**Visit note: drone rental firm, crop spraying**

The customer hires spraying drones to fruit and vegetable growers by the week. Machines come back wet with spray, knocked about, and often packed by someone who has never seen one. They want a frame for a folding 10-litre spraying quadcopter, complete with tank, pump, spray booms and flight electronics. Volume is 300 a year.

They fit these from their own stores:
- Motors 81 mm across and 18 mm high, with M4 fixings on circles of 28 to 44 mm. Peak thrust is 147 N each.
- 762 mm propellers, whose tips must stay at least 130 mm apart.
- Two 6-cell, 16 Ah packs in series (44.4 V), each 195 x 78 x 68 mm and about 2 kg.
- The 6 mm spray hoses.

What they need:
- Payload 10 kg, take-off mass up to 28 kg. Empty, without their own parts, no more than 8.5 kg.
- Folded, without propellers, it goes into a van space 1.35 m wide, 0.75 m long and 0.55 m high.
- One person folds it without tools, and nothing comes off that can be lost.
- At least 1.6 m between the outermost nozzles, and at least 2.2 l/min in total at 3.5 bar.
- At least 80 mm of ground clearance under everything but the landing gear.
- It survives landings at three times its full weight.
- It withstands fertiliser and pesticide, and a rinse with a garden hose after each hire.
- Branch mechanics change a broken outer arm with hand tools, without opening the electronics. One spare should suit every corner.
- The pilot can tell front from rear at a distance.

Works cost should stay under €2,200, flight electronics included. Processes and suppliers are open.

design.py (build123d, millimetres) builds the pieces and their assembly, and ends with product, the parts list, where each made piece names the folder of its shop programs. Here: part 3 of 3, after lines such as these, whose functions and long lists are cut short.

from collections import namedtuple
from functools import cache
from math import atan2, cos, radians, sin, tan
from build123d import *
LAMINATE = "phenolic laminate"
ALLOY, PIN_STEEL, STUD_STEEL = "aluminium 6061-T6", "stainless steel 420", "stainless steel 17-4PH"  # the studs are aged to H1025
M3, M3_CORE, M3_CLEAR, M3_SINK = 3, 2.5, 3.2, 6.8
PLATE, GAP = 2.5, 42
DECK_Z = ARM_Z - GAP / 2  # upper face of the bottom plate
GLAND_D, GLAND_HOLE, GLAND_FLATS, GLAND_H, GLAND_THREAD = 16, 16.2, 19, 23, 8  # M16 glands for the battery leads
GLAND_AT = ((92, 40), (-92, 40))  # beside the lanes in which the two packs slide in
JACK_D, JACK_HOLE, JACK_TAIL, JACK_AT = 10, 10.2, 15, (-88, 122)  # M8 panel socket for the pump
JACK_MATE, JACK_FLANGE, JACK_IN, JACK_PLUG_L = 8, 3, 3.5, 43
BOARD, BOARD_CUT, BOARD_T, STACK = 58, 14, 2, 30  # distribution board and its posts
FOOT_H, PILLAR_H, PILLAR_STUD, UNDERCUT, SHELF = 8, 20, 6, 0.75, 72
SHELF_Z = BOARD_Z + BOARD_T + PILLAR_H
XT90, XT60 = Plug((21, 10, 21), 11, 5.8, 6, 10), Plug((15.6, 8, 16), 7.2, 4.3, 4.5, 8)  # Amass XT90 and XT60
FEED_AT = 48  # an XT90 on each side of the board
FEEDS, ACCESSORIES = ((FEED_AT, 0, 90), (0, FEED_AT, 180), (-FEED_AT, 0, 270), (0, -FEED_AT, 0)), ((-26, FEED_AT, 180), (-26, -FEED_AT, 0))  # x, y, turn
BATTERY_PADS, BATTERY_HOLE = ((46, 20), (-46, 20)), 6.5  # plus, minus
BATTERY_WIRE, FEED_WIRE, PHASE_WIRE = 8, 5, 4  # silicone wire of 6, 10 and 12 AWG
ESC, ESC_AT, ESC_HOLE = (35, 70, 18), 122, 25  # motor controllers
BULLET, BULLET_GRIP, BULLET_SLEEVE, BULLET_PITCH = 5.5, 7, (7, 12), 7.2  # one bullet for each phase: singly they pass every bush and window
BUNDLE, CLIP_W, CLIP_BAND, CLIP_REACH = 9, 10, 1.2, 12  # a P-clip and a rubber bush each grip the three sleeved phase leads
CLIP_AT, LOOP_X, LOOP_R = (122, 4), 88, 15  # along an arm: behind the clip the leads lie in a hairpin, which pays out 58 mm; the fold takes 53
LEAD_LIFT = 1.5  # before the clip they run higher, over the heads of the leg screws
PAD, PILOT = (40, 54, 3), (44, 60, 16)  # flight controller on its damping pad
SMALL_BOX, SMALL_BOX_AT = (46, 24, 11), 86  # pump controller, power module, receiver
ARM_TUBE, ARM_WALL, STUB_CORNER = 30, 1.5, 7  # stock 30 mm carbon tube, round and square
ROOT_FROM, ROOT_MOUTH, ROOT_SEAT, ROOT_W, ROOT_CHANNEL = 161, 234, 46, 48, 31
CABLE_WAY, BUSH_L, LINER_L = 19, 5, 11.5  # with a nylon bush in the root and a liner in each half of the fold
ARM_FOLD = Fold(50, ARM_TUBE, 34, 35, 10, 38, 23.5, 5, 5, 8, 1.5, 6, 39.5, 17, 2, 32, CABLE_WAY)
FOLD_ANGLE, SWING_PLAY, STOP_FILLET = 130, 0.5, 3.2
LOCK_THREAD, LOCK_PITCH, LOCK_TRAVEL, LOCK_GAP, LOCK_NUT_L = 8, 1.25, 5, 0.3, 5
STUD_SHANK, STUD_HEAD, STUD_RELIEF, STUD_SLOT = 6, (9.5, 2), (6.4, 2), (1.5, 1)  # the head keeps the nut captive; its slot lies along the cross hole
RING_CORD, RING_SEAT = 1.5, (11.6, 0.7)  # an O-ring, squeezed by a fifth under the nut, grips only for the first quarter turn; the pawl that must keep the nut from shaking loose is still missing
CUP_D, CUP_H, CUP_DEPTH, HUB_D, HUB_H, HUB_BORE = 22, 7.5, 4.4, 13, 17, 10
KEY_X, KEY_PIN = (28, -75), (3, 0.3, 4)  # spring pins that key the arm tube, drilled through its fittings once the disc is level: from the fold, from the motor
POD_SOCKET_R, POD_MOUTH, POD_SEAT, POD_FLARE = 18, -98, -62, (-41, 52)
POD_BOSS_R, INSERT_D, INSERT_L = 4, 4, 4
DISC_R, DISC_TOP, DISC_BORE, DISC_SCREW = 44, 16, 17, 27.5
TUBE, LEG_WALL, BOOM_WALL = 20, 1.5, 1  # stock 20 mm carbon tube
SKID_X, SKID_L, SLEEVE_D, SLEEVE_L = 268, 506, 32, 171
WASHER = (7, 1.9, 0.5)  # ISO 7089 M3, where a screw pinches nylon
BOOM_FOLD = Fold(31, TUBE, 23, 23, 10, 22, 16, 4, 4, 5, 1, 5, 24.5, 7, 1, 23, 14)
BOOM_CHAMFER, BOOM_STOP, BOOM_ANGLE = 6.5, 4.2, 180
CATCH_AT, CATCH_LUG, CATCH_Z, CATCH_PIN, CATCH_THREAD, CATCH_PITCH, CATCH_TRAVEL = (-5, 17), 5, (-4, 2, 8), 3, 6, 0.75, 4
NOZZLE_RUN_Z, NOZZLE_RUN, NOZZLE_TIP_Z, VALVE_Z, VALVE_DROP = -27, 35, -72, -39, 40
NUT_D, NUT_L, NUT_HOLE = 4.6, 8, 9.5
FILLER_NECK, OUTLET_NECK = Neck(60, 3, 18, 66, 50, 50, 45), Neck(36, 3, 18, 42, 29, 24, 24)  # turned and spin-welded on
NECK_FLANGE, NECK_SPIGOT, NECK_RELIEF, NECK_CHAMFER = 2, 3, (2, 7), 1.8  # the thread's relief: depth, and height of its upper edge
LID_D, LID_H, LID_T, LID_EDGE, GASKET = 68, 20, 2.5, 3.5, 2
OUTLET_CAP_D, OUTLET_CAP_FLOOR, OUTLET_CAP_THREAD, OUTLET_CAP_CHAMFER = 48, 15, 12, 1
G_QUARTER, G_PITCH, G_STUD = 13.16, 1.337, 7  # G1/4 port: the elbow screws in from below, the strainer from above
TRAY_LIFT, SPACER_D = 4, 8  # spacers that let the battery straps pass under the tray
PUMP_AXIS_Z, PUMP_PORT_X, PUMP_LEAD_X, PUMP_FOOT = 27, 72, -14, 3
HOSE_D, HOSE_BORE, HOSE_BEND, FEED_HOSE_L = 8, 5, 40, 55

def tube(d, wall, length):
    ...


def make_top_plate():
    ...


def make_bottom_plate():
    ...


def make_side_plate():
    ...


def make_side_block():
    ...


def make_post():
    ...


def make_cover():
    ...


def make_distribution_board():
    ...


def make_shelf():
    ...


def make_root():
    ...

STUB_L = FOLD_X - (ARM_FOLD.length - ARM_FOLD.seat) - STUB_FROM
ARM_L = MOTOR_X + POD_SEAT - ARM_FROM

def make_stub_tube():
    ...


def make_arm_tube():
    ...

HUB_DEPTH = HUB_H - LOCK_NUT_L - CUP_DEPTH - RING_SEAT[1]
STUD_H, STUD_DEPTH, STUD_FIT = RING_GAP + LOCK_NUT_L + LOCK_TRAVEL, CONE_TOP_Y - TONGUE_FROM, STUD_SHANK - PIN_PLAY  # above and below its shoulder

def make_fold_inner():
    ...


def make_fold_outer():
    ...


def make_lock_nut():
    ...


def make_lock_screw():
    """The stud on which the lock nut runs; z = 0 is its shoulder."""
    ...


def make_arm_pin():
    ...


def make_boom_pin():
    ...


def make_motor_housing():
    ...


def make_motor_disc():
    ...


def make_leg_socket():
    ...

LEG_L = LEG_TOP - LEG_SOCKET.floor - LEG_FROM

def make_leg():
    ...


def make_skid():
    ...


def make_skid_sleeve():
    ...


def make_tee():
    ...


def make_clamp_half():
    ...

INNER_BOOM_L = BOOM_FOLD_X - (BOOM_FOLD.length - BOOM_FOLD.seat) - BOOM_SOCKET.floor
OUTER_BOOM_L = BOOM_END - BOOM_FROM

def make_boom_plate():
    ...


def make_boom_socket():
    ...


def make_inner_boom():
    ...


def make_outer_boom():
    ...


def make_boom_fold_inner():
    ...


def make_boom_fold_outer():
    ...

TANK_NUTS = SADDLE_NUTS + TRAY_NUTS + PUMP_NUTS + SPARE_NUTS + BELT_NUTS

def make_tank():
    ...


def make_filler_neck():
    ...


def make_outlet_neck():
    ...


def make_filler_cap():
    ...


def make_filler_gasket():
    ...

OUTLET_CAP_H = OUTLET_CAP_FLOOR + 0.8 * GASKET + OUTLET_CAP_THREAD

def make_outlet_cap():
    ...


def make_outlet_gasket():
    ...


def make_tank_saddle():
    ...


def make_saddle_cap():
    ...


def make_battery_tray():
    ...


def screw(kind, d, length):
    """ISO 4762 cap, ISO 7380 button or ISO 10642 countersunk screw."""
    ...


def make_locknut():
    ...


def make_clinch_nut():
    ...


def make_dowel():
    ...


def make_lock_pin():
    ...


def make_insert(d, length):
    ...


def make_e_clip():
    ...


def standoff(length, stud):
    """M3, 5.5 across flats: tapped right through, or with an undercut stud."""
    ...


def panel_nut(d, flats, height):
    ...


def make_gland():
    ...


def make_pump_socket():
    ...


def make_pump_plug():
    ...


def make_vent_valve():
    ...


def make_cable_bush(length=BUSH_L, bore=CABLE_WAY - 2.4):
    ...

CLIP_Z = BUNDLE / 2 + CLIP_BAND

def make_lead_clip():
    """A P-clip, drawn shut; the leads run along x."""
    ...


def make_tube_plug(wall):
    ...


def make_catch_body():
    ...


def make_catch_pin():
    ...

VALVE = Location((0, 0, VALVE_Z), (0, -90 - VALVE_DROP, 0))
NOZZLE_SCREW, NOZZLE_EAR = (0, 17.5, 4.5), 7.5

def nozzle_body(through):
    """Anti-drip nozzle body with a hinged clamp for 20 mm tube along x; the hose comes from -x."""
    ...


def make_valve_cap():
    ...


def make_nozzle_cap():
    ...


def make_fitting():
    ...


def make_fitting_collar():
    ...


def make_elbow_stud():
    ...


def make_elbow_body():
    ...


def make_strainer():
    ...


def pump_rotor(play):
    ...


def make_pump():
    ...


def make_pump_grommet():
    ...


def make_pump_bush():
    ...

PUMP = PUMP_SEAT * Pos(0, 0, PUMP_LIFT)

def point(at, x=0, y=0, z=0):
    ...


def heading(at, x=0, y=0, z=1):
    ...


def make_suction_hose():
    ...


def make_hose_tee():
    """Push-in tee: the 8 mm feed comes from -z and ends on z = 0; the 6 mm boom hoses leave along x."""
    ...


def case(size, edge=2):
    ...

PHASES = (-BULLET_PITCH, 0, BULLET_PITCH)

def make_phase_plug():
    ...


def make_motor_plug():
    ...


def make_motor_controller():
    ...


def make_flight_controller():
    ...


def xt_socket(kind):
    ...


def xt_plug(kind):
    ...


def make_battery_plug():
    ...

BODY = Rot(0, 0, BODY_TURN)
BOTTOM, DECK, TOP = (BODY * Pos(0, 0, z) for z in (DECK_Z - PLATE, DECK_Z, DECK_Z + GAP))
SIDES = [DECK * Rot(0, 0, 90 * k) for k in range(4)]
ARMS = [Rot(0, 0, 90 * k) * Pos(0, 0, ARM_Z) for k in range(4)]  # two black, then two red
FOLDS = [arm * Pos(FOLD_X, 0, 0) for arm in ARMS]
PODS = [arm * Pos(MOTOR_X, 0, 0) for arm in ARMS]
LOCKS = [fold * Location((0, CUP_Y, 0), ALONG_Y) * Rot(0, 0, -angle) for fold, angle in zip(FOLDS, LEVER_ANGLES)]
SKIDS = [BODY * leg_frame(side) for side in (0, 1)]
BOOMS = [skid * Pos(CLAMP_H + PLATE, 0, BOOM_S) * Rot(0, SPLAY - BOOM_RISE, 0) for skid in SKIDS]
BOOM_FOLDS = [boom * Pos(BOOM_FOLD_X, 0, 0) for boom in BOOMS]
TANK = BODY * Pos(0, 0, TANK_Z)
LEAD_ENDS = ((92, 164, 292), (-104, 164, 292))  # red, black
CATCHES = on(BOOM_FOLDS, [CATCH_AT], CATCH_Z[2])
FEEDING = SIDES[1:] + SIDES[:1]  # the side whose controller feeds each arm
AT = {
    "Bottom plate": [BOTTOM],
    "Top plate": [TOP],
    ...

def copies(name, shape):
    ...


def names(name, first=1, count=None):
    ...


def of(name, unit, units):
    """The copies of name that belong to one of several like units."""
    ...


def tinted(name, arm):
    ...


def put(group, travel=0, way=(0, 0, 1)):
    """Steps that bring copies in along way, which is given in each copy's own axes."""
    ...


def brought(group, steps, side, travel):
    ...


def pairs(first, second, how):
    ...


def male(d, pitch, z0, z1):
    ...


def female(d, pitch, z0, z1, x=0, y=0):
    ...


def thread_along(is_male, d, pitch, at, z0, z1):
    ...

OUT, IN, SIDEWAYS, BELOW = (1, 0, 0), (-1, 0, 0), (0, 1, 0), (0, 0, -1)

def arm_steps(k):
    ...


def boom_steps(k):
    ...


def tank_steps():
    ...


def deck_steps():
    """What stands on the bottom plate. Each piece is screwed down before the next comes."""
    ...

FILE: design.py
def order():
    steps = [
        *put("Bottom plate-1"), *put(names("Lead clip nut"), 10), *put(names("Gland") + names("Pump socket"), 20), *put(names("Gland nut") + names("Pump socket nut"), 20),
        *deck_steps(), *put(["Pump controller-1", "Power module-1"], 50),
        *brought("board", [*put("Distribution board-1"), *put(names("Power socket") + names("Accessory socket"), 15)], (0, 0, 1), 50),
        *put(names("Shelf pillar"), 40), *put(names("Power plug") + names("Accessory plug"), 30),
        *put("Shelf-1", 30), *put(names("Shelf screw"), 20), *put("Damping pad-1", 20), *put("Flight controller-1", 20), *put("Receiver-1", 20),
    ]
    for k in range(4):
        steps += [*brought(f"arm {k + 1}", arm_steps(k), heading(ARMS[k], *OUT), 60), *put(of("Root pinch screw", k, 4), 30)]
        steps += [{"put": [plug], "path": [list(heading(FEEDING[k], *move)) for move in ((0, -BULLET_GRIP - 1, 0), (0, 0, GAP))]} for plug in of("Phase plug", k, 4)]
    steps += [*put(names("Lead clip"), 45), *put(names("Lead clip screw"), 45),
              *brought("top", [*put("Top plate-1"), *put(names("Cover nut"), 10)], (0, 0, 1), 40), *put(names("Top screw"), 20),
              *put(names("Side plate"), 20), *put(names("Side screw"), 15), *put("Cover-1", 40), *put(names("Cover screw"), 40),
              *brought("tank", tank_steps(), BELOW, 450), *put(names("Saddle cap"), 20, OUT), *put(names("Saddle cap screw"), 20), *put("Pump plug-1", 12)]
    for k in range(2):  # each boom slides up its two legs before their tees go on
        steps += brought(f"boom {k + 1}", boom_steps(k), heading(SKIDS[k], *BELOW), 180)
    steps += [*put(names("Tee"), 40, (0, -1, 0)), *put(names("Skid"), 345), *put(names("Skid sleeve"), 190), *put(names("Skid plug"), 20)]
    return steps + [*put(names("Tee bolt"), 40), *put(names("Tee washer"), 15), *put(names("Tee screw"), 40), *put(names("Tee nut"), 15), *put(["Red battery plug-1", "Black battery plug-1"], 60, SIDEWAYS)]


def joins():
    tints = lambda name: [tinted(name, k) for k in range(4)]
    twice = lambda group: [copy for copy in group for _ in range(2)]
    return [
        *pairs(names("Cable bush"), tints("root"), "press"), *pairs(names("Stub tube"), tints("root"), "clamp"), *pairs(names("Stub tube"), tints("fold inner"), "clamp"),
        *pairs(names("Arm tube"), tints("fold outer"), "clamp"), *pairs(names("Arm tube"), tints("motor housing"), "clamp"),
        *pairs(names("Stub liner"), tints("fold inner"), "press"), *pairs(names("Arm liner"), tints("fold outer"), "press"),
        *pairs(names("Lock pin"), tints("fold inner"), "press"), *pairs(names("Lock pin"), names("Lock screw"), "press"),  # it springs shut from 2.9
        *pairs(names("Dowel"), twice(tints("root")) + names("Side block"), "press"),
        *pairs(names("Fold key"), tints("fold outer"), "press"), *pairs(names("Housing key"), tints("motor housing"), "press"),  # they spring shut from 3.3
        *pairs(names("Housing insert"), twice(twice(tints("motor housing"))), "press"),  # knurled, and set hot
        *pairs(names("Leg"), names("Leg socket"), "clamp"), *pairs(names("Leg"), names("Tee"), "clamp"), *pairs(twice(names("Skid")), names("Tee"), "clamp"),
        *pairs(names("Leg"), names("Tank saddle"), "clamp"), *pairs(twice(names("Leg")), names("Outer clamp half"), "clamp"),
        *pairs(names("Skid sleeve"), twice(names("Skid")), "press"), *pairs(names("Skid plug"), twice(names("Skid")), "press"), *pairs(names("Boom plug"), names("Outer boom"), "press"),
        *pairs(names("Inner boom"), names("Boom socket"), "clamp"), *pairs(names("Inner boom"), names("Boom fold inner"), "clamp"), *pairs(names("Outer boom"), names("Boom fold outer"), "clamp"),
        *pairs(names("Inner boom"), names("Through nozzle"), "clamp"), *pairs(names("Outer boom"), names("End nozzle"), "clamp"),
        *pairs(names("Cover nut"), ["Top plate-1"] * 8, "press"), *pairs(names("Lead clip nut"), ["Bottom plate-1"] * 4, "press"),
        *pairs(names("Tank nut"), ["Tank-1"] * len(TANK_NUTS), "press"),  # knurled, and set hot
        *pairs(names("Power socket") + names("Accessory socket"), ["Distribution board-1"] * 6, "solder"),
        *pairs(names("Power plug") + names("Accessory plug"), names("Power socket") + names("Accessory socket"), "press"),  # plugged, and held by their sprung contacts
        *pairs(names("Phase plug"), [f"Motor controller-{(k + 1) % 4 + 1}" for k in range(4) for _ in PHASES], "press"),
        *pairs(["Pump controller-1", "Power module-1", "Receiver-1"], ["Bottom plate-1", "Bottom plate-1", "Flight controller-1"], "glue"),  # foam tape
        ["Damping pad-1", "Shelf-1", "glue"], ["Flight controller-1", "Damping pad-1", "glue"],
        ["Filler neck-1", "Tank-1", "weld"], ["Outlet neck-1", "Tank-1", "weld"],
        ["Suction hose-1", "Elbow body-1", "press"], ["Suction hose-1", "Pump-1", "press"], ["Feed hose-1", "Pump-1", "press"], ["Feed hose-1", "Hose tee-1", "press"],  # gripped by the collets of push-in ports
    ]


def lead(d, colour, *stations):
    """A cable through stations: frame, place, direction and, off the frame, its body."""
    return {"d": d, "finish": f"{colour} rubber", "through": [[rest[0] if rest else "frame", list(point(at, *xyz)), list(heading(at, *way))] for at, xyz, way, *rest in stations]}


def bend(frame, centre, radius, first, second, angles):
    """Stations on an arc about centre, which runs from the direction first toward the direction second."""
    first, second = Vector(first).normalized(), Vector(second).normalized()
    return [(frame, tuple(Vector(centre) + radius * (first * cos(a) + second * sin(a))), tuple(second * cos(a) - first * sin(a))) for a in map(radians, angles)]


def phase_lead(k, phase):
    """From its controller round to the clip, over the hairpin, and through root, fold and tube to the motor housing."""
    spread, angle, arm = PHASE_WIRE / 3**0.5, radians(120 * phase - 30), f"arm {k + 1}"
    across, above = spread * cos(angle), spread * sin(angle)  # its place in the bundle
    x, y, z = CLIP_AT[0] + CLIP_W / 2, CLIP_AT[1] + across, CLIP_Z - GAP / 2
    radius = (2**0.5 * (ESC_AT + PHASES[phase]) - x - y) / (1 + 2**0.5)
    return lead(PHASE_WIRE, "black", (AT["Phase plug"][3 * k + phase], (0, 0, BULLET_SLEEVE[1]), (0, 0, 1)),
                *bend(ARMS[k], (x, y + radius, z + above + LEAD_LIFT), radius, OUT, (0, -1, 0), (-45, 0)), (ARMS[k], (x, y, z + above), IN),
                *bend(ARMS[k], (LOOP_X, y, z + LOOP_R), LOOP_R - above, BELOW, IN, range(0, 181, 45)),
                (ARMS[k], (ROOT_FROM - 4, across, -above), OUT), (FOLDS[k], (-2, across, -above), OUT), (FOLDS[k], (2, across, -above), OUT, arm),
                (PODS[k], (POD_SEAT, across, -above), OUT, arm), (AT["Motor plug"][3 * k + phase], (0, 0, 0), (0, 0, 1), arm))


def battery_lead(pad, gland, end, colour):
    """Over from its pad to its gland, and under the body to the rear, beside the packs."""
    across, up, radius = Vector(gland) - Vector(pad), (0, 0, 1), 25
    level = -GLAND_H - radius
    return lead(BATTERY_WIRE, colour, *bend(DECK, Vector(*pad, FOOT_H + BOARD_T) + across / 2, across.length / 2, -across, up, range(0, 181, 45)),
                *bend(BOTTOM, (gland[0], gland[1] + radius, -GLAND_H), radius, (0, -1, 0), BELOW, (0, 45, 90)),
                *bend(BOTTOM, (end[0], end[1] - 38, level - radius), radius, up, SIDEWAYS, (0, 35, 70)), (BODY, end, BELOW))


def cables():
    feed, accessory = (BOARD_T + FOOT_H + 2 * kind.body[2] - kind.grip for kind in (XT90, XT60))
    pilot, esc_in, up, turn = SHELF_Z + PLATE + PAD[2] + PILOT[2] / 2 - DECK_Z, ESC_AT - ESC[0] / 2, (0, 0, 1), 3 * FEED_WIRE
    run = [battery_lead(*places) for places in zip(BATTERY_PADS, GLAND_AT, LEAD_ENDS, ("red", "black"))]
    for k, side in enumerate(SIDES):
        for y, colour in ((XT90.pitch / 2, "red"), (-XT90.pitch / 2, "black")):
            run.append(lead(FEED_WIRE, colour, *bend(side, (FEED_AT + turn, y, feed), turn, IN, up, range(0, 181, 45)),
                            *bend(side, (FEED_AT + 3 * turn, y, 2 * turn), turn, IN, BELOW, (0, 45, 90)), (side, (esc_in, y, turn), OUT)))
        run += [phase_lead(k, phase) for phase in range(3)]
    ends = PILOT[1] / 2 - 1
    for way, across, along in ((1, SIDES[0], SIDES[1]), (-1, SIDES[2], SIDES[3])):
        run += [lead(2, "white", *bend(across, (20, ends, pilot), 8, IN, SIDEWAYS, (0, 45, 90)), (across, (62, 17, 46), (1, -0.3, -0.1)), (across, (86, 13, 22), (1, 0, -1)), (across, (esc_in, 13, 14), OUT)),
                lead(2, "white", (DECK, (4 * way, ends * way, pilot), (0, way, 0)), (along, (44, 0, feed + 3), OUT), (along, (76, 0, 30), (1, 0, -1)), (along, (esc_in, 0, turn), OUT))]
    box_x, box_y = SMALL_BOX[0] / 2, SMALL_BOX_AT
    for way, (x, y, _) in zip((1, -1), ACCESSORIES):
        for shift, colour in ((-XT60.pitch / 2 * way, "red"), (XT60.pitch / 2 * way, "black")):
            run.append(lead(2.5, colour, (DECK, (x + shift, y, accessory), up), (DECK, (x + shift + 3, y + way * 14, accessory + 13), (0.25, way, 0)), (DECK, (x + shift + 9, way * (box_y - 6), SMALL_BOX[2]), BELOW)))
    run += [
        lead(2, "white", (DECK, (-12, ends, pilot), SIDEWAYS), (DECK, (-13, 66, 42), (0, 1, -0.5)), (DECK, (-13, box_y + 6, SMALL_BOX[2]), BELOW)),
        lead(2.5, "grey", (DECK, (12, -ends, pilot), (0, -1, 0)), (DECK, (13, -66, 40), (0, -1, -0.6)), (DECK, (14, -box_y, SMALL_BOX[2]), BELOW)),
        lead(2, "white", *bend(DECK, (4, -ends, pilot + 6.75), 6.75, BELOW, (0, -1, 0), range(0, 181, 45)), (AT["Receiver"][0], (-box_x, -4, SMALL_BOX[2] / 2), OUT)),
        lead(5, "black", (DECK, (-box_x, box_y + 6, 6), IN), (DECK, (-52, 100, 17), (-1, 0.6, 0.8)), *bend(DECK, Vector(*JACK_AT, JACK_TAIL) + (13, -9, 0), 15.8, (13, -9, 0), up, (90, 135, 180)), (BOTTOM, (*JACK_AT, JACK_TAIL), BELOW)),
        lead(5, "black", *bend(BOTTOM, (JACK_AT[0], JACK_AT[1] + 16, JACK_IN - JACK_PLUG_L), 16, (0, -1, 0), BELOW, (0, 45, 90)), (BODY, (JACK_AT[0], 160, 325), BELOW), (BODY, (-84, 160, 290), (0.3, 0, -1)),
             (BODY, (-25, 160, 200), (0.4, 0, -1)), (TANK * PUMP, (PUMP_LEAD_X, 20, PUMP_AXIS_Z), (0, -1, 0))),
    ]
    return run


def made(folder, material, finish, **more):
    return {"folder": folder, "material": material, "finish": finish, **more}


def unit(name, material, finish, grams, **more):
    return {"bought": name, "material": material, "finish": finish, "grams": grams, **more}


def carbon(section, length, shape):
    """Stock tube, ordered cut to length."""
    return unit(f"carbon fibre tube {section}, twill, outside h9, {length:.0f} long", "carbon fibre", "#33353c plastic", round(shape.volume * 1.55e-3))


def standard(name, finish="blackened steel"):
    """Stainless against the spray; screws in metal go in with thread locker."""
    return {"bought": name, "material": "stainless steel 304", "finish": finish}


if __name__ == "__main__":
    root, fold_inner, fold_outer, lock_nut, housing, clamp_half = make_root(), make_fold_inner(), make_fold_outer(), make_lock_nut(), make_motor_housing(), make_clamp_half()
    m3x6, m3x8, m3x10, m3x12, m3x16 = (screw("cap", 3, length) for length in (6, 8, 10, 12, 16))

    locknut, clinch_nut, e_clip, small_box, battery_plug = make_locknut(), make_clinch_nut(), make_e_clip(), case(SMALL_BOX), make_battery_plug()
    stub_tube, arm_tube, leg, skid, inner_boom, outer_boom = make_stub_tube(), make_arm_tube(), make_leg(), make_skid(), make_inner_boom(), make_outer_boom()
    assembly = Compound(children=[
        *copies("Bottom plate", make_bottom_plate()),  # Bottom plate
        *copies("Top plate", make_top_plate()),  # Top plate
        *copies("Side plate", make_side_plate()),  # Side plate
        *copies("Side block", make_side_block()),  # Side block
        *copies("Dowel", make_dowel()),  # Dowel
        *copies("Post", make_post()),  # Post
        *copies("Cover", make_cover()),  # Cover
        *copies("Top screw", m3x8),  # Top screw
        *copies("Bottom screw", m3x8),  # Bottom screw
        *copies("Side screw", screw("button", 3, 8)),  # Side screw
        *copies("Cover nut", clinch_nut),  # Cover nut
        *copies("Cover screw", m3x6),  # Cover screw
        *copies("Gland", make_gland()),  # Gland
        *copies("Gland nut", panel_nut(GLAND_D, 22, 5)),  # Gland nut
        *copies("Pump socket", make_pump_socket()),  # Pump socket
        *copies("Pump socket nut", panel_nut(JACK_D, 12, 2.5)),  # Pump socket nut
        *copies("Pump plug", make_pump_plug()),  # Pump plug
        *copies("Board foot", standoff(FOOT_H, 0)),  # Board foot
        *copies("Foot screw", m3x6),  # Foot screw
        *copies("Distribution board", make_distribution_board()),  # Distribution board
        *copies("Power socket", xt_socket(XT90)),  # Power socket
        *copies("Power plug", xt_plug(XT90)),  # Power plug
        *copies("Accessory socket", xt_socket(XT60)),  # Accessory socket
        *copies("Accessory plug", xt_plug(XT60)),  # Accessory plug
        *copies("Shelf pillar", standoff(PILLAR_H, PILLAR_STUD)),  # Shelf pillar
        *copies("Shelf", make_shelf()),  # Shelf
        *copies("Shelf screw", m3x6),  # Shelf screw
        *copies("Damping pad", case(PAD)),  # Damping pad
        *copies("Flight controller", make_flight_controller()),  # Flight controller
        *copies("Motor controller", make_motor_controller()),  # Motor controller
        *copies("Phase plug", make_phase_plug()),  # Phase plug
        *copies("Lead clip", make_lead_clip()),  # Lead clip
        *copies("Lead clip nut", clinch_nut),  # Lead clip nut
        *copies("Lead clip screw", m3x8),  # Lead clip screw
        *copies("Pump controller", small_box),  # Pump controller
        *copies("Power module", small_box),  # Power module
        *copies("Receiver", small_box),  # Receiver
        *copies("Red battery plug", battery_plug),  # Red battery plug
        *copies("Black battery plug", battery_plug),  # Black battery plug
        *copies("Black root", root),  # Black root
        *copies("Red root", root),  # Red root
        *copies("Black fold inner", fold_inner),  # Black fold inner
        *copies("Red fold inner", fold_inner),  # Red fold inner
        *copies("Black fold outer", fold_outer),  # Black fold outer
        *copies("Red fold outer", fold_outer),  # Red fold outer
        *copies("Black lock nut", lock_nut),  # Black lock nut
        *copies("Red lock nut", lock_nut),  # Red lock nut
        *copies("Black motor housing", housing),  # Black motor housing
        *copies("Red motor housing", housing),  # Red motor housing
        *copies("Cable bush", make_cable_bush()),  # Cable bush
        *copies("Stub liner", make_cable_bush(LINER_L)),  # Stub liner
        *copies("Arm liner", make_cable_bush(LINER_L, BUNDLE)),  # Arm liner
        *copies("Stub tube", stub_tube),  # Stub tube
        *copies("Arm tube", arm_tube),  # Arm tube
        *copies("Root pinch screw", m3x12),  # Root pinch screw
        *copies("Stub pinch screw", m3x12),  # Stub pinch screw
        *copies("Arm pinch screw", m3x12),  # Arm pinch screw
        *copies("Arm pin", make_arm_pin()),  # Arm pin
        *copies("Arm washer", tube(10, 2.35, ARM_FOLD.washer)),  # Arm washer
        *copies("Arm clip", e_clip),  # Arm clip
        *copies("Lock screw", make_lock_screw()),  # Lock screw
        *copies("Lock pin", make_lock_pin()),  # Lock pin
        *copies("Lock ring", Torus((LOCK_THREAD + RING_CORD) / 2, RING_CORD / 2)),  # Lock ring
        *copies("Fold key", tube(*KEY_PIN)),  # Fold key
        *copies("Housing key", tube(*KEY_PIN)),  # Housing key
        *copies("Housing washer", tube(*WASHER)),  # Housing washer
        *copies("Housing screw", m3x16),  # Housing screw
        *copies("Housing nut", locknut),  # Housing nut
        *copies("Housing insert", make_insert(INSERT_D, INSERT_L)),  # Housing insert
        *copies("Motor disc", make_motor_disc()),  # Motor disc
        *copies("Disc screw", screw("sunk", 3, 8)),  # Disc screw
        *copies("Motor plug", make_motor_plug()),  # Motor plug
        *copies("Leg socket", make_leg_socket()),  # Leg socket
        *copies("Leg socket screw", m3x8),  # Leg socket screw
        *copies("Leg pinch screw", m3x10),  # Leg pinch screw
        *copies("Leg", leg),  # Leg
        *copies("Tee", make_tee()),  # Tee
        *copies("Tee bolt", screw("cap", 3, 30)),  # Tee bolt
        *copies("Tee washer", tube(*WASHER)),  # Tee washer
        *copies("Tee screw", m3x16),  # Tee screw
        *copies("Tee nut", locknut),  # Tee nut
        *copies("Skid", skid),  # Skid
        *copies("Skid sleeve", make_skid_sleeve()),  # Skid sleeve
        *copies("Skid plug", make_tube_plug(LEG_WALL)),  # Skid plug
        *copies("Outer clamp half", clamp_half),  # Outer clamp half
        *copies("Inner clamp half", clamp_half),  # Inner clamp half
        *copies("Boom plate", make_boom_plate()),  # Boom plate
        *copies("Clamp screw", screw("cap", 3, 35)),  # Clamp screw
        *copies("Clamp nut", locknut),  # Clamp nut
        *copies("Boom socket", make_boom_socket()),  # Boom socket
        *copies("Boom socket screw", m3x8),  # Boom socket screw
        *copies("Boom root pinch screw", m3x10),  # Boom root pinch screw
        *copies("Inner boom", inner_boom),  # Inner boom
        *copies("Outer boom", outer_boom),  # Outer boom
        *copies("Boom fold inner", make_boom_fold_inner()),  # Boom fold inner
        *copies("Boom fold outer", make_boom_fold_outer()),  # Boom fold outer
        *copies("Inner boom pinch screw", m3x10),  # Inner boom pinch screw
        *copies("Outer boom pinch screw", m3x10),  # Outer boom pinch screw
        *copies("Boom pin", make_boom_pin()),  # Boom pin
        *copies("Boom washer", tube(8, 1.85, BOOM_FOLD.washer)),  # Boom washer
        *copies("Boom clip", e_clip),  # Boom clip
        *copies("Boom plug", make_tube_plug(BOOM_WALL)),  # Boom plug
        *copies("Catch body", make_catch_body()),  # Catch body
        *copies("Catch pin", make_catch_pin()),  # Catch pin
        *copies("Through nozzle", nozzle_body(True)),  # Through nozzle
        *copies("End nozzle", nozzle_body(False)),  # End nozzle
        *copies("Nozzle screw", screw("button", 3, 12)),  # Nozzle screw
        *copies("Valve cap", make_valve_cap()),  # Valve cap
        *copies("Nozzle cap", make_nozzle_cap()),  # Nozzle cap
        *copies("Hose fitting", make_fitting()),  # Hose fitting
        *copies("Fitting collar", make_fitting_collar()),  # Fitting collar
        *copies("Tank", make_tank()),  # Tank
        *copies("Tank nut", make_insert(NUT_D, NUT_L)),  # Tank nut
        *copies("Blanking screw", m3x6),  # Blanking screw
        *copies("Filler neck", make_filler_neck()),  # Filler neck
        *copies("Filler gasket", make_filler_gasket()),  # Filler gasket
        *copies("Filler cap", make_filler_cap()),  # Filler cap
        *copies("Vent valve", make_vent_valve()),  # Vent valve
        *copies("Outlet neck", make_outlet_neck()),  # Outlet neck
        *copies("Outlet cap", make_outlet_cap()),  # Outlet cap
        *copies("Outlet gasket", make_outlet_gasket()),  # Outlet gasket
        *copies("Strainer", make_strainer()),  # Strainer
        *copies("Elbow stud", make_elbow_stud()),  # Elbow stud
        *copies("Elbow body", make_elbow_body()),  # Elbow body
        *copies("Suction hose", make_suction_hose()),  # Suction hose
        *copies("Pump", make_pump()),  # Pump
        *copies("Pump rotor", pump_rotor(0)),  # Pump rotor
        *copies("Pump grommet", make_pump_grommet()),  # Pump grommet
        *copies("Pump bush", make_pump_bush()),  # Pump bush
        *copies("Pump screw", screw("cap", 3, 20)),  # Pump screw
        *copies("Feed hose", tube(HOSE_D, (HOSE_D - HOSE_BORE) / 2, FEED_HOSE_L)),  # Feed hose
        *copies("Hose tee", make_hose_tee()),  # Hose tee
        *copies("Tank saddle", make_tank_saddle()),  # Tank saddle
        *copies("Saddle screw", m3x12),  # Saddle screw
        *copies("Saddle cap", make_saddle_cap()),  # Saddle cap
        *copies("Saddle cap screw", m3x12),  # Saddle cap screw
        *copies("Tray spacer", tube(SPACER_D, (SPACER_D - M3_CLEAR) / 2, TRAY_LIFT)),  # Tray spacer
        *copies("Battery tray", make_battery_tray()),  # Battery tray
        *copies("Tray screw", screw("sunk", 3, 12)),  # Tray screw
    ])

    WEAVE, GRAPHITE, BLACK, RED, BRIGHT = "#33353c plastic", "#33353c anodised", "#24262b anodised", "#d81e32 anodised", "stainless steel"
    # Four 110-015 tips pass 2.55 l/min at 3.5 bar; there the bypass valve opens and returns the rest to the inlet, or all of it if they are blocked.
    PUMP_UNIT = "brushless motor 48 V 60 W with diaphragm pump head and built-in bypass valve 3.5 bar, 5 l/min open flow, push-in ports for 8 mm tube, rubber feet, IP67"
    ELBOW_UNIT, CATCH_UNIT, FITTING_UNIT = "push-in elbow G1/4 with sealing ring, 8 mm tube, 10 bar", "mini index plunger M6x0.75, pin 3, travel 4", "push-in fitting M6, 6 mm tube, 10 bar"
    GLAND_UNIT, JACK_UNIT = "cable gland M16 x 1.5, cable 4.5 to 10 mm, nylon", "M8 panel socket, 3 female contacts, hole 10.2, 60 V, 3 A, IP67"
    NOZZLE_THREADS = [male(18, 1.5, NOZZLE_TIP_Z, NOZZLE_TIP_Z - 8), thread_along(True, 22, 1.5, VALVE, 30, 38), female(M3, 0.5, -0.5, -NOZZLE_EAR, *NOZZLE_SCREW[:2])]
    NOZZLE_PORTS = [thread_along(False, 6, 1, Location((way * NOZZLE_RUN, 0, NOZZLE_RUN_Z), (0, 90 * way, 0)), 0, -7) for way in (-1, 1)]
    ARM_PARTS = ("Arm liner", "Arm tube", "Arm pinch screw", "Fold key", "Housing key", "Housing washer", "Housing screw", "Housing nut", "Housing insert", "Motor disc", "Disc screw", "Motor plug")
    LOCK_TURN = 360 * LOCK_TRAVEL / LOCK_PITCH
    neck_thread = lambda neck: [male(neck.d, neck.pitch, NECK_RELIEF[1], neck.height)]
    every = lambda joint, count, value: {f"{joint} {k + 1}": value for k in range(count)}

    product = {
        "name": "Folding 10-litre spraying quadcopter frame",
        "yearly": 300,
        "pieces": {
            "Top plate": made("top_plate", ALLOY, GRAPHITE),
            "Bottom plate": made("bottom_plate", ALLOY, GRAPHITE),
            "Side plate": made("side_plate", LAMINATE, WEAVE),
            "Shelf": made("shelf", LAMINATE, WEAVE),
            "Side block": made("side_block", ALLOY, BLACK),
            "Post": made("post", ALLOY, BLACK),
            "Cover": made("cover", "ASA", "#2c3038 plastic"),
            "Distribution board": made("distribution_board", "FR4", "black plastic"),
            **{f"{colour} {name}": made(name.replace(" ", "_"), ALLOY, finish) for name in ("root", "fold inner", "fold outer") for colour, finish in (("Black", BLACK), ("Red", RED))},
            **{f"{colour} lock nut": made("lock_nut", ALLOY, finish, threads=[female(LOCK_THREAD, LOCK_PITCH, HUB_H - HUB_DEPTH - LOCK_NUT_L, HUB_H - HUB_DEPTH)]) for colour, finish in (("Black", BLACK), ("Red", RED))},
            "Lock screw": made("lock_screw", STUD_STEEL, BRIGHT, threads=[male(LOCK_THREAD, LOCK_PITCH, 0, STUD_H - STUD_RELIEF[1])]),
            "Black motor housing": made("motor_housing", "PA6-GF30", "#24262b plastic"),
            "Red motor housing": made("motor_housing", "PA6-GF30", "#fa4458 plastic"),
            "Stub tube": carbon(f"square 30 x 30 x 1.5, corners R{STUB_CORNER} +0.2/0", STUB_L, stub_tube),
            "Arm tube": carbon("30 x 27", ARM_L, arm_tube),
            "Arm pin": made("arm_pin", PIN_STEEL, BRIGHT),
            "Motor disc": made("motor_disc", ALLOY, GRAPHITE),
            "Leg socket": made("leg_socket", ALLOY, BLACK),
            "Leg": carbon("20 x 17", LEG_L, leg),
            "Tee": made("tee", "PA6-GF30", "#24262b plastic"),
            "Skid": carbon("20 x 17", SKID_L, skid),
            "Skid sleeve": made("skid_sleeve", "foam", "black rubber"),
            "Outer clamp half": made("clamp_half", ALLOY, BLACK),
            "Inner clamp half": made("clamp_half", ALLOY, BLACK),
            "Boom plate": made("boom_plate", ALLOY, GRAPHITE),
            "Boom socket": made("boom_socket", ALLOY, BLACK),
            "Inner boom": carbon("20 x 18", INNER_BOOM_L, inner_boom),
            "Outer boom": carbon("20 x 18", OUTER_BOOM_L, outer_boom),
            "Boom fold inner": made("boom_fold_inner", ALLOY, BLACK),
            "Boom fold outer": made("boom_fold_outer", ALLOY, BLACK),
            "Boom pin": made("boom_pin", PIN_STEEL, BRIGHT),
            "Tank": made("tank", "HDPE", "white plastic"),
            "Filler neck": made("filler_neck", "HDPE", "white plastic", threads=neck_thread(FILLER_NECK)),
            "Outlet neck": made("outlet_neck", "HDPE", "white plastic", threads=neck_thread(OUTLET_NECK)),
            "Filler cap": made("filler_cap", "PP", "white plastic", threads=[female(FILLER_NECK.d, FILLER_NECK.pitch, 0, LID_H - LID_T - GASKET)]),
            "Filler gasket": made("filler_gasket", "rubber EPDM", "black rubber"),
            "Outlet cap": made("outlet_cap", "PP", "white plastic", threads=[female(OUTLET_NECK.d, OUTLET_NECK.pitch, OUTLET_CAP_FLOOR + GASKET, OUTLET_CAP_H), female(G_QUARTER, G_PITCH, 0, OUTLET_CAP_FLOOR)]),
            "Outlet gasket": made("outlet_gasket", "rubber EPDM", "black rubber"),
            "Tank saddle": made("tank_saddle", ALLOY, BLACK),
            "Saddle cap": made("saddle_cap", ALLOY, BLACK),
            "Battery tray": made("battery_tray", LAMINATE, WEAVE),
            **{name: standard("ISO4762 M3x6") for name in ("Foot screw", "Shelf screw", "Cover screw", "Blanking screw")},
            **{name: standard("ISO4762 M3x8") for name in ("Top screw", "Bottom screw", "Leg socket screw", "Lead clip screw")},
            **{name: standard("ISO4762 M3x10") for name in ("Leg pinch screw", "Boom root pinch screw", "Inner boom pinch screw", "Outer boom pinch screw")},
            **{name: standard("ISO4762 M3x12") for name in ("Root pinch screw", "Stub pinch screw", "Arm pinch screw", "Saddle screw", "Saddle cap screw")},
            "Tee screw": standard("ISO4762 M3x16"),
            "Pump screw": standard("ISO4762 M3x20"),
            "Boom socket screw": standard("ISO4762 M3x8", BRIGHT),
            "Housing screw": standard("ISO4762 M3x16", BRIGHT),
            "Tee bolt": standard("ISO4762 M3x30", BRIGHT),
            "Clamp screw": standard("ISO4762 M3x35", BRIGHT),
            "Side screw": standard("ISO7380 M3x8"),
            "Nozzle screw": standard("ISO7380 M3x12", BRIGHT),
            "Disc screw": standard("ISO10642 M3x8"),
            "Tray screw": standard("ISO10642 M3x12"),
            "Dowel": standard("ISO2338 3x8", BRIGHT),
            "Lock pin": unit("slotted spring pin ISO 8752 2.5 x 12, heavy duty, 4.38 kN", "stainless steel 420", BRIGHT, 0.3, flexible=True),
            **{name: unit("slotted spring pin 3 x 4, light, ISO 13337", "stainless spring steel 301", "blackened steel", 0.1) for name in ("Fold key", "Housing key")},
            "Housing washer": standard("ISO7089 M3", BRIGHT),
            "Tee washer": standard("ISO7089 M3"),
            "Lock ring": {"bought": "ORING 8x1.5", "material": "rubber EPDM"},
            "Housing nut": standard("ISO10511 M3", BRIGHT),
            "Tee nut": standard("ISO10511 M3"),
            "Clamp nut": standard("ISO10511 M3"),
            **{name: standard("CLINCH M3", BRIGHT) for name in ("Cover nut", "Lead clip nut")},
            "Housing insert": {"bought": "INSERT M3x4"},
            "Arm washer": unit("polyurethane washer 5.3 x 10 x 1.5, 90 Shore A", "TPU", "black rubber", 0.1),
            "Boom washer": unit("polyurethane washer 4.3 x 8 x 1, 90 Shore A", "TPU", "black rubber", 0.05),
            "Arm clip": standard("DIN6799 3.2", BRIGHT),
            "Boom clip": standard("DIN6799 3.2", BRIGHT),
            "Tank nut": unit("heat-set insert M3 x 8, knurls 5 across, for a 4.6 hole, stainless", "stainless steel 303", BRIGHT, 0.7, threads=[female(M3, 0.5, 0, -NUT_L)]),
            "Tray spacer": unit("aluminium round spacer M3 x 4, plain, outside 8", "aluminium", BLACK, 0.5),
            "Board foot": unit("hexagon standoff M3 x 8, female-female, 5.5 across flats, brass", "brass", "brass", 1.4, threads=[female(M3, 0.5, 0, FOOT_H)]),
            "Shelf pillar": unit("male-female hexagon standoff M3 x 20 + 6, 5.5 across flats, brass", "brass", "brass", 4.5, threads=[male(M3, 0.5, -UNDERCUT, -PILLAR_STUD), female(M3, 0.5, PILLAR_H, PILLAR_H - PILLAR_STUD)]),
            "Gland": unit(GLAND_UNIT, "PA6", "black plastic", 6.5, threads=[male(GLAND_D, 1.5, 0, -GLAND_THREAD)]),
            "Gland nut": unit(GLAND_UNIT, "PA6", "black plastic", 1.3, threads=[female(GLAND_D, 1.5, 0, 5)]),
            "Pump socket": unit(JACK_UNIT, "brass", "nickel", 6.2, threads=[male(JACK_D, 0.75, 0, -12), female(JACK_MATE, 1, JACK_FLANGE, -JACK_IN)]),
            "Pump socket nut": unit(JACK_UNIT, "brass", "nickel", 1, threads=[female(JACK_D, 0.75, 0, 2.5)]),
            "Pump plug": unit("M8 cable plug, 3 pins, 60 V, 3 A, IP67", "PA6", "black plastic", 6, threads=[male(JACK_MATE, 1, 0, JACK_IN + JACK_FLANGE)]),
            "Cable bush": unit("nylon push-in cable bush, ribbed, for a 19 mm hole, 5 long", "PA6", "black plastic", 0.6, flexible=True),
            "Stub liner": unit("nylon push-in cable bush, ribbed, for a 19 mm hole, 11.5 long", "PA6", "black plastic", 1.2, flexible=True),
            "Arm liner": unit("rubber strain relief bush for a 19 mm hole, grips 9 to 10 mm cable", "rubber EPDM", "black rubber", 3.5),
            "Lead clip": unit("nylon P-clip for 9 to 10 mm cable, 10 wide, for M3", "PA6", "black plastic", 0.8, flexible=True),
            "Skid plug": unit("tube end plug for tube dia. 20 x 1-2", "polyethylene", "black plastic", 1.5, flexible=True),
            "Boom plug": unit("tube end plug for tube dia. 20 x 1", "polyethylene", "black plastic", 1.5, flexible=True),
            "Catch body": unit(CATCH_UNIT, "stainless steel 303", "blackened steel", 2.3, threads=[male(CATCH_THREAD, CATCH_PITCH, 0, CATCH_Z[1] - CATCH_Z[2])]),
            "Catch pin": unit(CATCH_UNIT, "stainless steel 303", BRIGHT, 4.5),
            "Through nozzle": unit("anti-drip nozzle body with 20 mm boom clamp, two hose ports", "PP", "black plastic", 30, threads=NOZZLE_THREADS + NOZZLE_PORTS),
            "End nozzle": unit("anti-drip nozzle body with 20 mm boom clamp, one hose port", "PP", "black plastic", 29, threads=NOZZLE_THREADS + NOZZLE_PORTS[:1]),
            "Valve cap": unit("anti-drip cap with sprung diaphragm, 0.7 bar", "PP", "black plastic", 6, threads=[female(22, 1.5, 0, 8)]),
            "Nozzle cap": unit("nozzle cap with strainer, gasket and flat fan tip 110-015", "acetal (POM)", "#1fc882 plastic", 10, threads=[female(18, 1.5, 0, -8)]),
            "Hose fitting": unit(FITTING_UNIT, "brass", "brass", 6, threads=[male(6, 1, 0, -5)]),
            "Fitting collar": unit(FITTING_UNIT, "acetal (POM)", "#3f7be0 plastic", 0.3),
            "Elbow stud": unit(ELBOW_UNIT, "brass", "nickel", 15, threads=[male(G_QUARTER, G_PITCH, 0, -G_STUD)]),
            "Elbow body": unit(ELBOW_UNIT, "PBT", "black plastic", 6),
            "Strainer": unit("suction strainer G1/4, 20 x 34, 50 mesh", "stainless steel 304", BRIGHT, 16, threads=[male(G_QUARTER, G_PITCH, 0, -G_STUD)]),
            "Vent valve": unit("duckbill air inlet valve for a 6 mm hole in a 2.5 mm wall", "silicone", "white plastic", 0.3),
            "Suction hose": unit("polyurethane hose 8 x 5, 144 long", "TPU", "clear", 5, flexible=True, tube=HOSE_D),
            "Feed hose": unit("polyurethane hose 8 x 5, 55 long", "TPU", "clear", 2, flexible=True, tube=HOSE_D),
            "Hose tee": unit("push-in reducing tee 6-8-6, 10 bar", "PBT", "black plastic", 11),
            "Pump": unit(PUMP_UNIT, "PA6-GF30", "black plastic", 282),
            "Pump grommet": unit(PUMP_UNIT, "rubber EPDM", "black rubber", 0.9),
            "Pump bush": unit(PUMP_UNIT, "stainless steel 304", BRIGHT, 1.4),
            "Pump rotor": unit(PUMP_UNIT, "steel", "steel", 100),
            "Motor controller": unit("brushless motor controller 80 A, 12S, field-oriented, potted, with three 5.5 mm bullet sockets", "aluminium", "black paint", 95, threads=[female(M3, 0.5, 0, 7, 0, y) for y in (-ESC_HOLE, ESC_HOLE)]),
            "Pump controller": unit("brushless pump speed controller 5 A, 12S", "ABS", "#c0281e plastic", 22),
            "Power module": unit("power module 12S to 5 V 3 A with voltage sensing", "ABS", "grey plastic", 25),
            "Receiver": unit("radio receiver 2.4 GHz, 5 V, serial bus", "ABS", "black plastic", 14),
            "Flight controller": unit("agricultural flight controller 5 V 2 W with gyros and barometer", "aluminium", "aluminium", 70),
            "Damping pad": unit("self-adhesive damping pad 40 x 54 x 3", "foam", "grey rubber", 2),
            "Power socket": unit("XT90 board socket, 90 A", "PA6", "yellow plastic", 7),
            "Power plug": unit("XT90 cable plug, 90 A", "PA6", "yellow plastic", 7),
            "Accessory socket": unit("XT60 board socket, 60 A", "PA6", "yellow plastic", 3.5),
            "Accessory plug": unit("XT60 cable plug, 60 A", "PA6", "yellow plastic", 3.5),
            "Phase plug": unit("5.5 mm bullet plug in an insulating sleeve, 100 A", "PA6", "black plastic", 2),
            "Motor plug": unit("5.5 mm bullet socket in an insulating sleeve, 100 A", "PA6", "black plastic", 2),
            "Red battery plug": unit("10 mm anti-spark bullet plug, 180 A, 400 A peak, red", "PA6", "red plastic", 22),
            "Black battery plug": unit("10 mm bullet socket, 180 A, 400 A peak, black", "PA6", "black plastic", 22),
        },
        "bodies": {
            "frame": [],
            **{f"arm {k + 1}": [tinted("fold outer", k), tinted("motor housing", k), *(copy for name in ARM_PARTS for copy in of(name, k, 4))] for k in range(4)},
            **{f"lock nut {k + 1}": [tinted("lock nut", k)] for k in range(4)},
            **{f"boom {k}": [f"Boom fold outer-{k}", f"Outer boom-{k}", f"Outer boom pinch screw-{k}", f"Boom plug-{k}", f"End nozzle-{k}", f"Nozzle screw-{k + 2}", f"Valve cap-{k + 2}", f"Nozzle cap-{k + 2}",
                             f"Hose fitting-{k + 4}", f"Fitting collar-{k + 4}"] for k in (1, 2)},
            **{f"catch pin {k}": [f"Catch pin-{k}"] for k in (1, 2)},
            "pump rotor": ["Pump rotor-1"],
        },
        "joins": joins(),
        "joints": [
            *({"name": f"lock {k + 1}", "type": "screw", "on": "frame", "moves": f"lock nut {k + 1}", "at": point(LOCKS[k]), "axis": heading(LOCKS[k]), "pitch": LOCK_PITCH, "range": [0, LOCK_TURN]} for k in range(4)),
            *({"name": f"arm fold {k + 1}", "type": "hinge", "on": "frame", "moves": f"arm {k + 1}", "at": point(FOLDS[k], 0, -ARM_FOLD.hinge), "axis": BELOW, "range": [0, FOLD_ANGLE],
               "after": {f"lock {k + 1}": LOCK_TURN}, "holds_by": [tinted("lock nut", k), tinted("fold outer", k)]} for k in range(4)),
            *({"name": f"catch {k + 1}", "type": "slide", "on": "frame", "moves": f"catch pin {k + 1}", "at": point(CATCHES[k]), "axis": heading(CATCHES[k]), "range": [0, CATCH_TRAVEL]} for k in range(2)),
            *({"name": f"boom fold {k + 1}", "type": "hinge", "on": "frame", "moves": f"boom {k + 1}", "at": point(BOOM_FOLDS[k], 0, -BOOM_FOLD.hinge), "axis": heading(BOOMS[k], *BELOW), "range": [0, BOOM_ANGLE],
               "after": {f"catch {k + 1}": CATCH_TRAVEL}, "holds_by": [f"Catch pin-{k + 1}", f"Boom fold outer-{k + 1}"]} for k in range(2)),
            {"name": "pump", "type": "hinge", "on": "frame", "moves": "pump rotor", "at": point(TANK * PUMP, 0, 0, PUMP_AXIS_Z), "axis": heading(TANK * PUMP, *OUT)},
        ],
        "stops": [
            *({"joint": f"arm fold {k + 1}", "at": at, "between": [tinted("fold outer", k), tinted("fold inner", k)]} for k in range(4) for at in (0, FOLD_ANGLE)),
            *({"joint": f"lock {k + 1}", "at": LOCK_TURN, "between": [tinted("lock nut", k), f"Lock screw-{k + 1}"]} for k in range(4)),
            *({"joint": f"boom fold {k}", "at": at, "between": [f"Boom fold outer-{k}", f"Boom fold inner-{k}"]} for k in (1, 2) for at in (0, BOOM_ANGLE)),
        ],
        "drives": [{"joint": "pump", "by": ["Pump-1", "Pump rotor-1"], "rated": 0.15, "peak": 0.3, "speed": 18000}],  # 48 of its 60 W reach the shaft at 3000 rpm; 3.5 bar asks 0.09 N m
        "tools": [{"on": "Tank-1", "at": point(TANK, 0, 0, -60), "payload_kg": 10}],
        # The kit comes without rotor motors, propellers and packs. Its owner also fits the 6 mm boom hoses: on each side 550 mm from the tee by the boom plate's
        #   tie slots to the inner nozzle, and 520 mm on to the end nozzle, of which 100 mm hang as a loop under the fold.
        # 44.4 V from two 6-cell packs, plugged one into the other; 70 A in hover, 323 A with every controller at its limit:
        #   10 mm bullets (400 A peak), 6 AWG leads gripped by glands, and a varnished distribution board laid out for that peak.
        #   Pulling the plugs cuts every drive. The rotors' feeds have no fuse, since one that blew would drop the aircraft; each controller limits its current to 80 A.
        #   Four motor controllers, each by an XT90 (90 A) and 10 AWG; three 12 AWG phases in a braided sleeve to each motor housing, with 5.5 mm bullets (100 A) at both ends.
        #   Pump controller, 2 A, by a 3 A fuse and an XT60; three-core lead to the pump by an M8 plug. Power module, 0.4 A, by a 2 A fuse and an XT60.
        # 5 V, 3 A from the power module: flight controller and, through it, the receiver.
        # Pulses from the flight controller: one white lead to each motor controller and one to the pump controller. The pilot disarms by radio.
        "cables": cables(),
        "order": order(),
        "carries": [{"on": ["Tank-1"], "newtons": 100}, {"on": ["Battery tray-1"], "newtons": 40}],
        "show": [
            {"move": {"pump": 1440}, "seconds": 1, "steady": True},
            {"move": {**every("lock", 4, LOCK_TURN), **every("catch", 2, CATCH_TRAVEL)}, "seconds": 1},
            {"move": {**every("arm fold", 4, FOLD_ANGLE), **every("boom fold", 2, BOOM_ANGLE)}, "seconds": 2},
            {"move": {**every("arm fold", 4, 0), **every("boom fold", 2, 0)}, "seconds": 2},
            {"move": {**every("lock", 4, 0), **every("catch", 2, 0)}, "seconds": 1},
        ],
        "spec": {
            "grams": 6700,
            "volts": 44.4,
            "loads": [{"on": f"Motor disc-{k + 1}", "newtons": 147, "way": [0, 0, 1], "at": point(PODS[k], 0, 0, DISC_TOP)} for k in range(4)],
            "flows": [{"of": "water", "bar": 3.5, "in": point(TANK, 0, 0, -100), "out": point(AT["Hose tee"][0], 18, 0, 8), "bore": 3}],
        },
    }
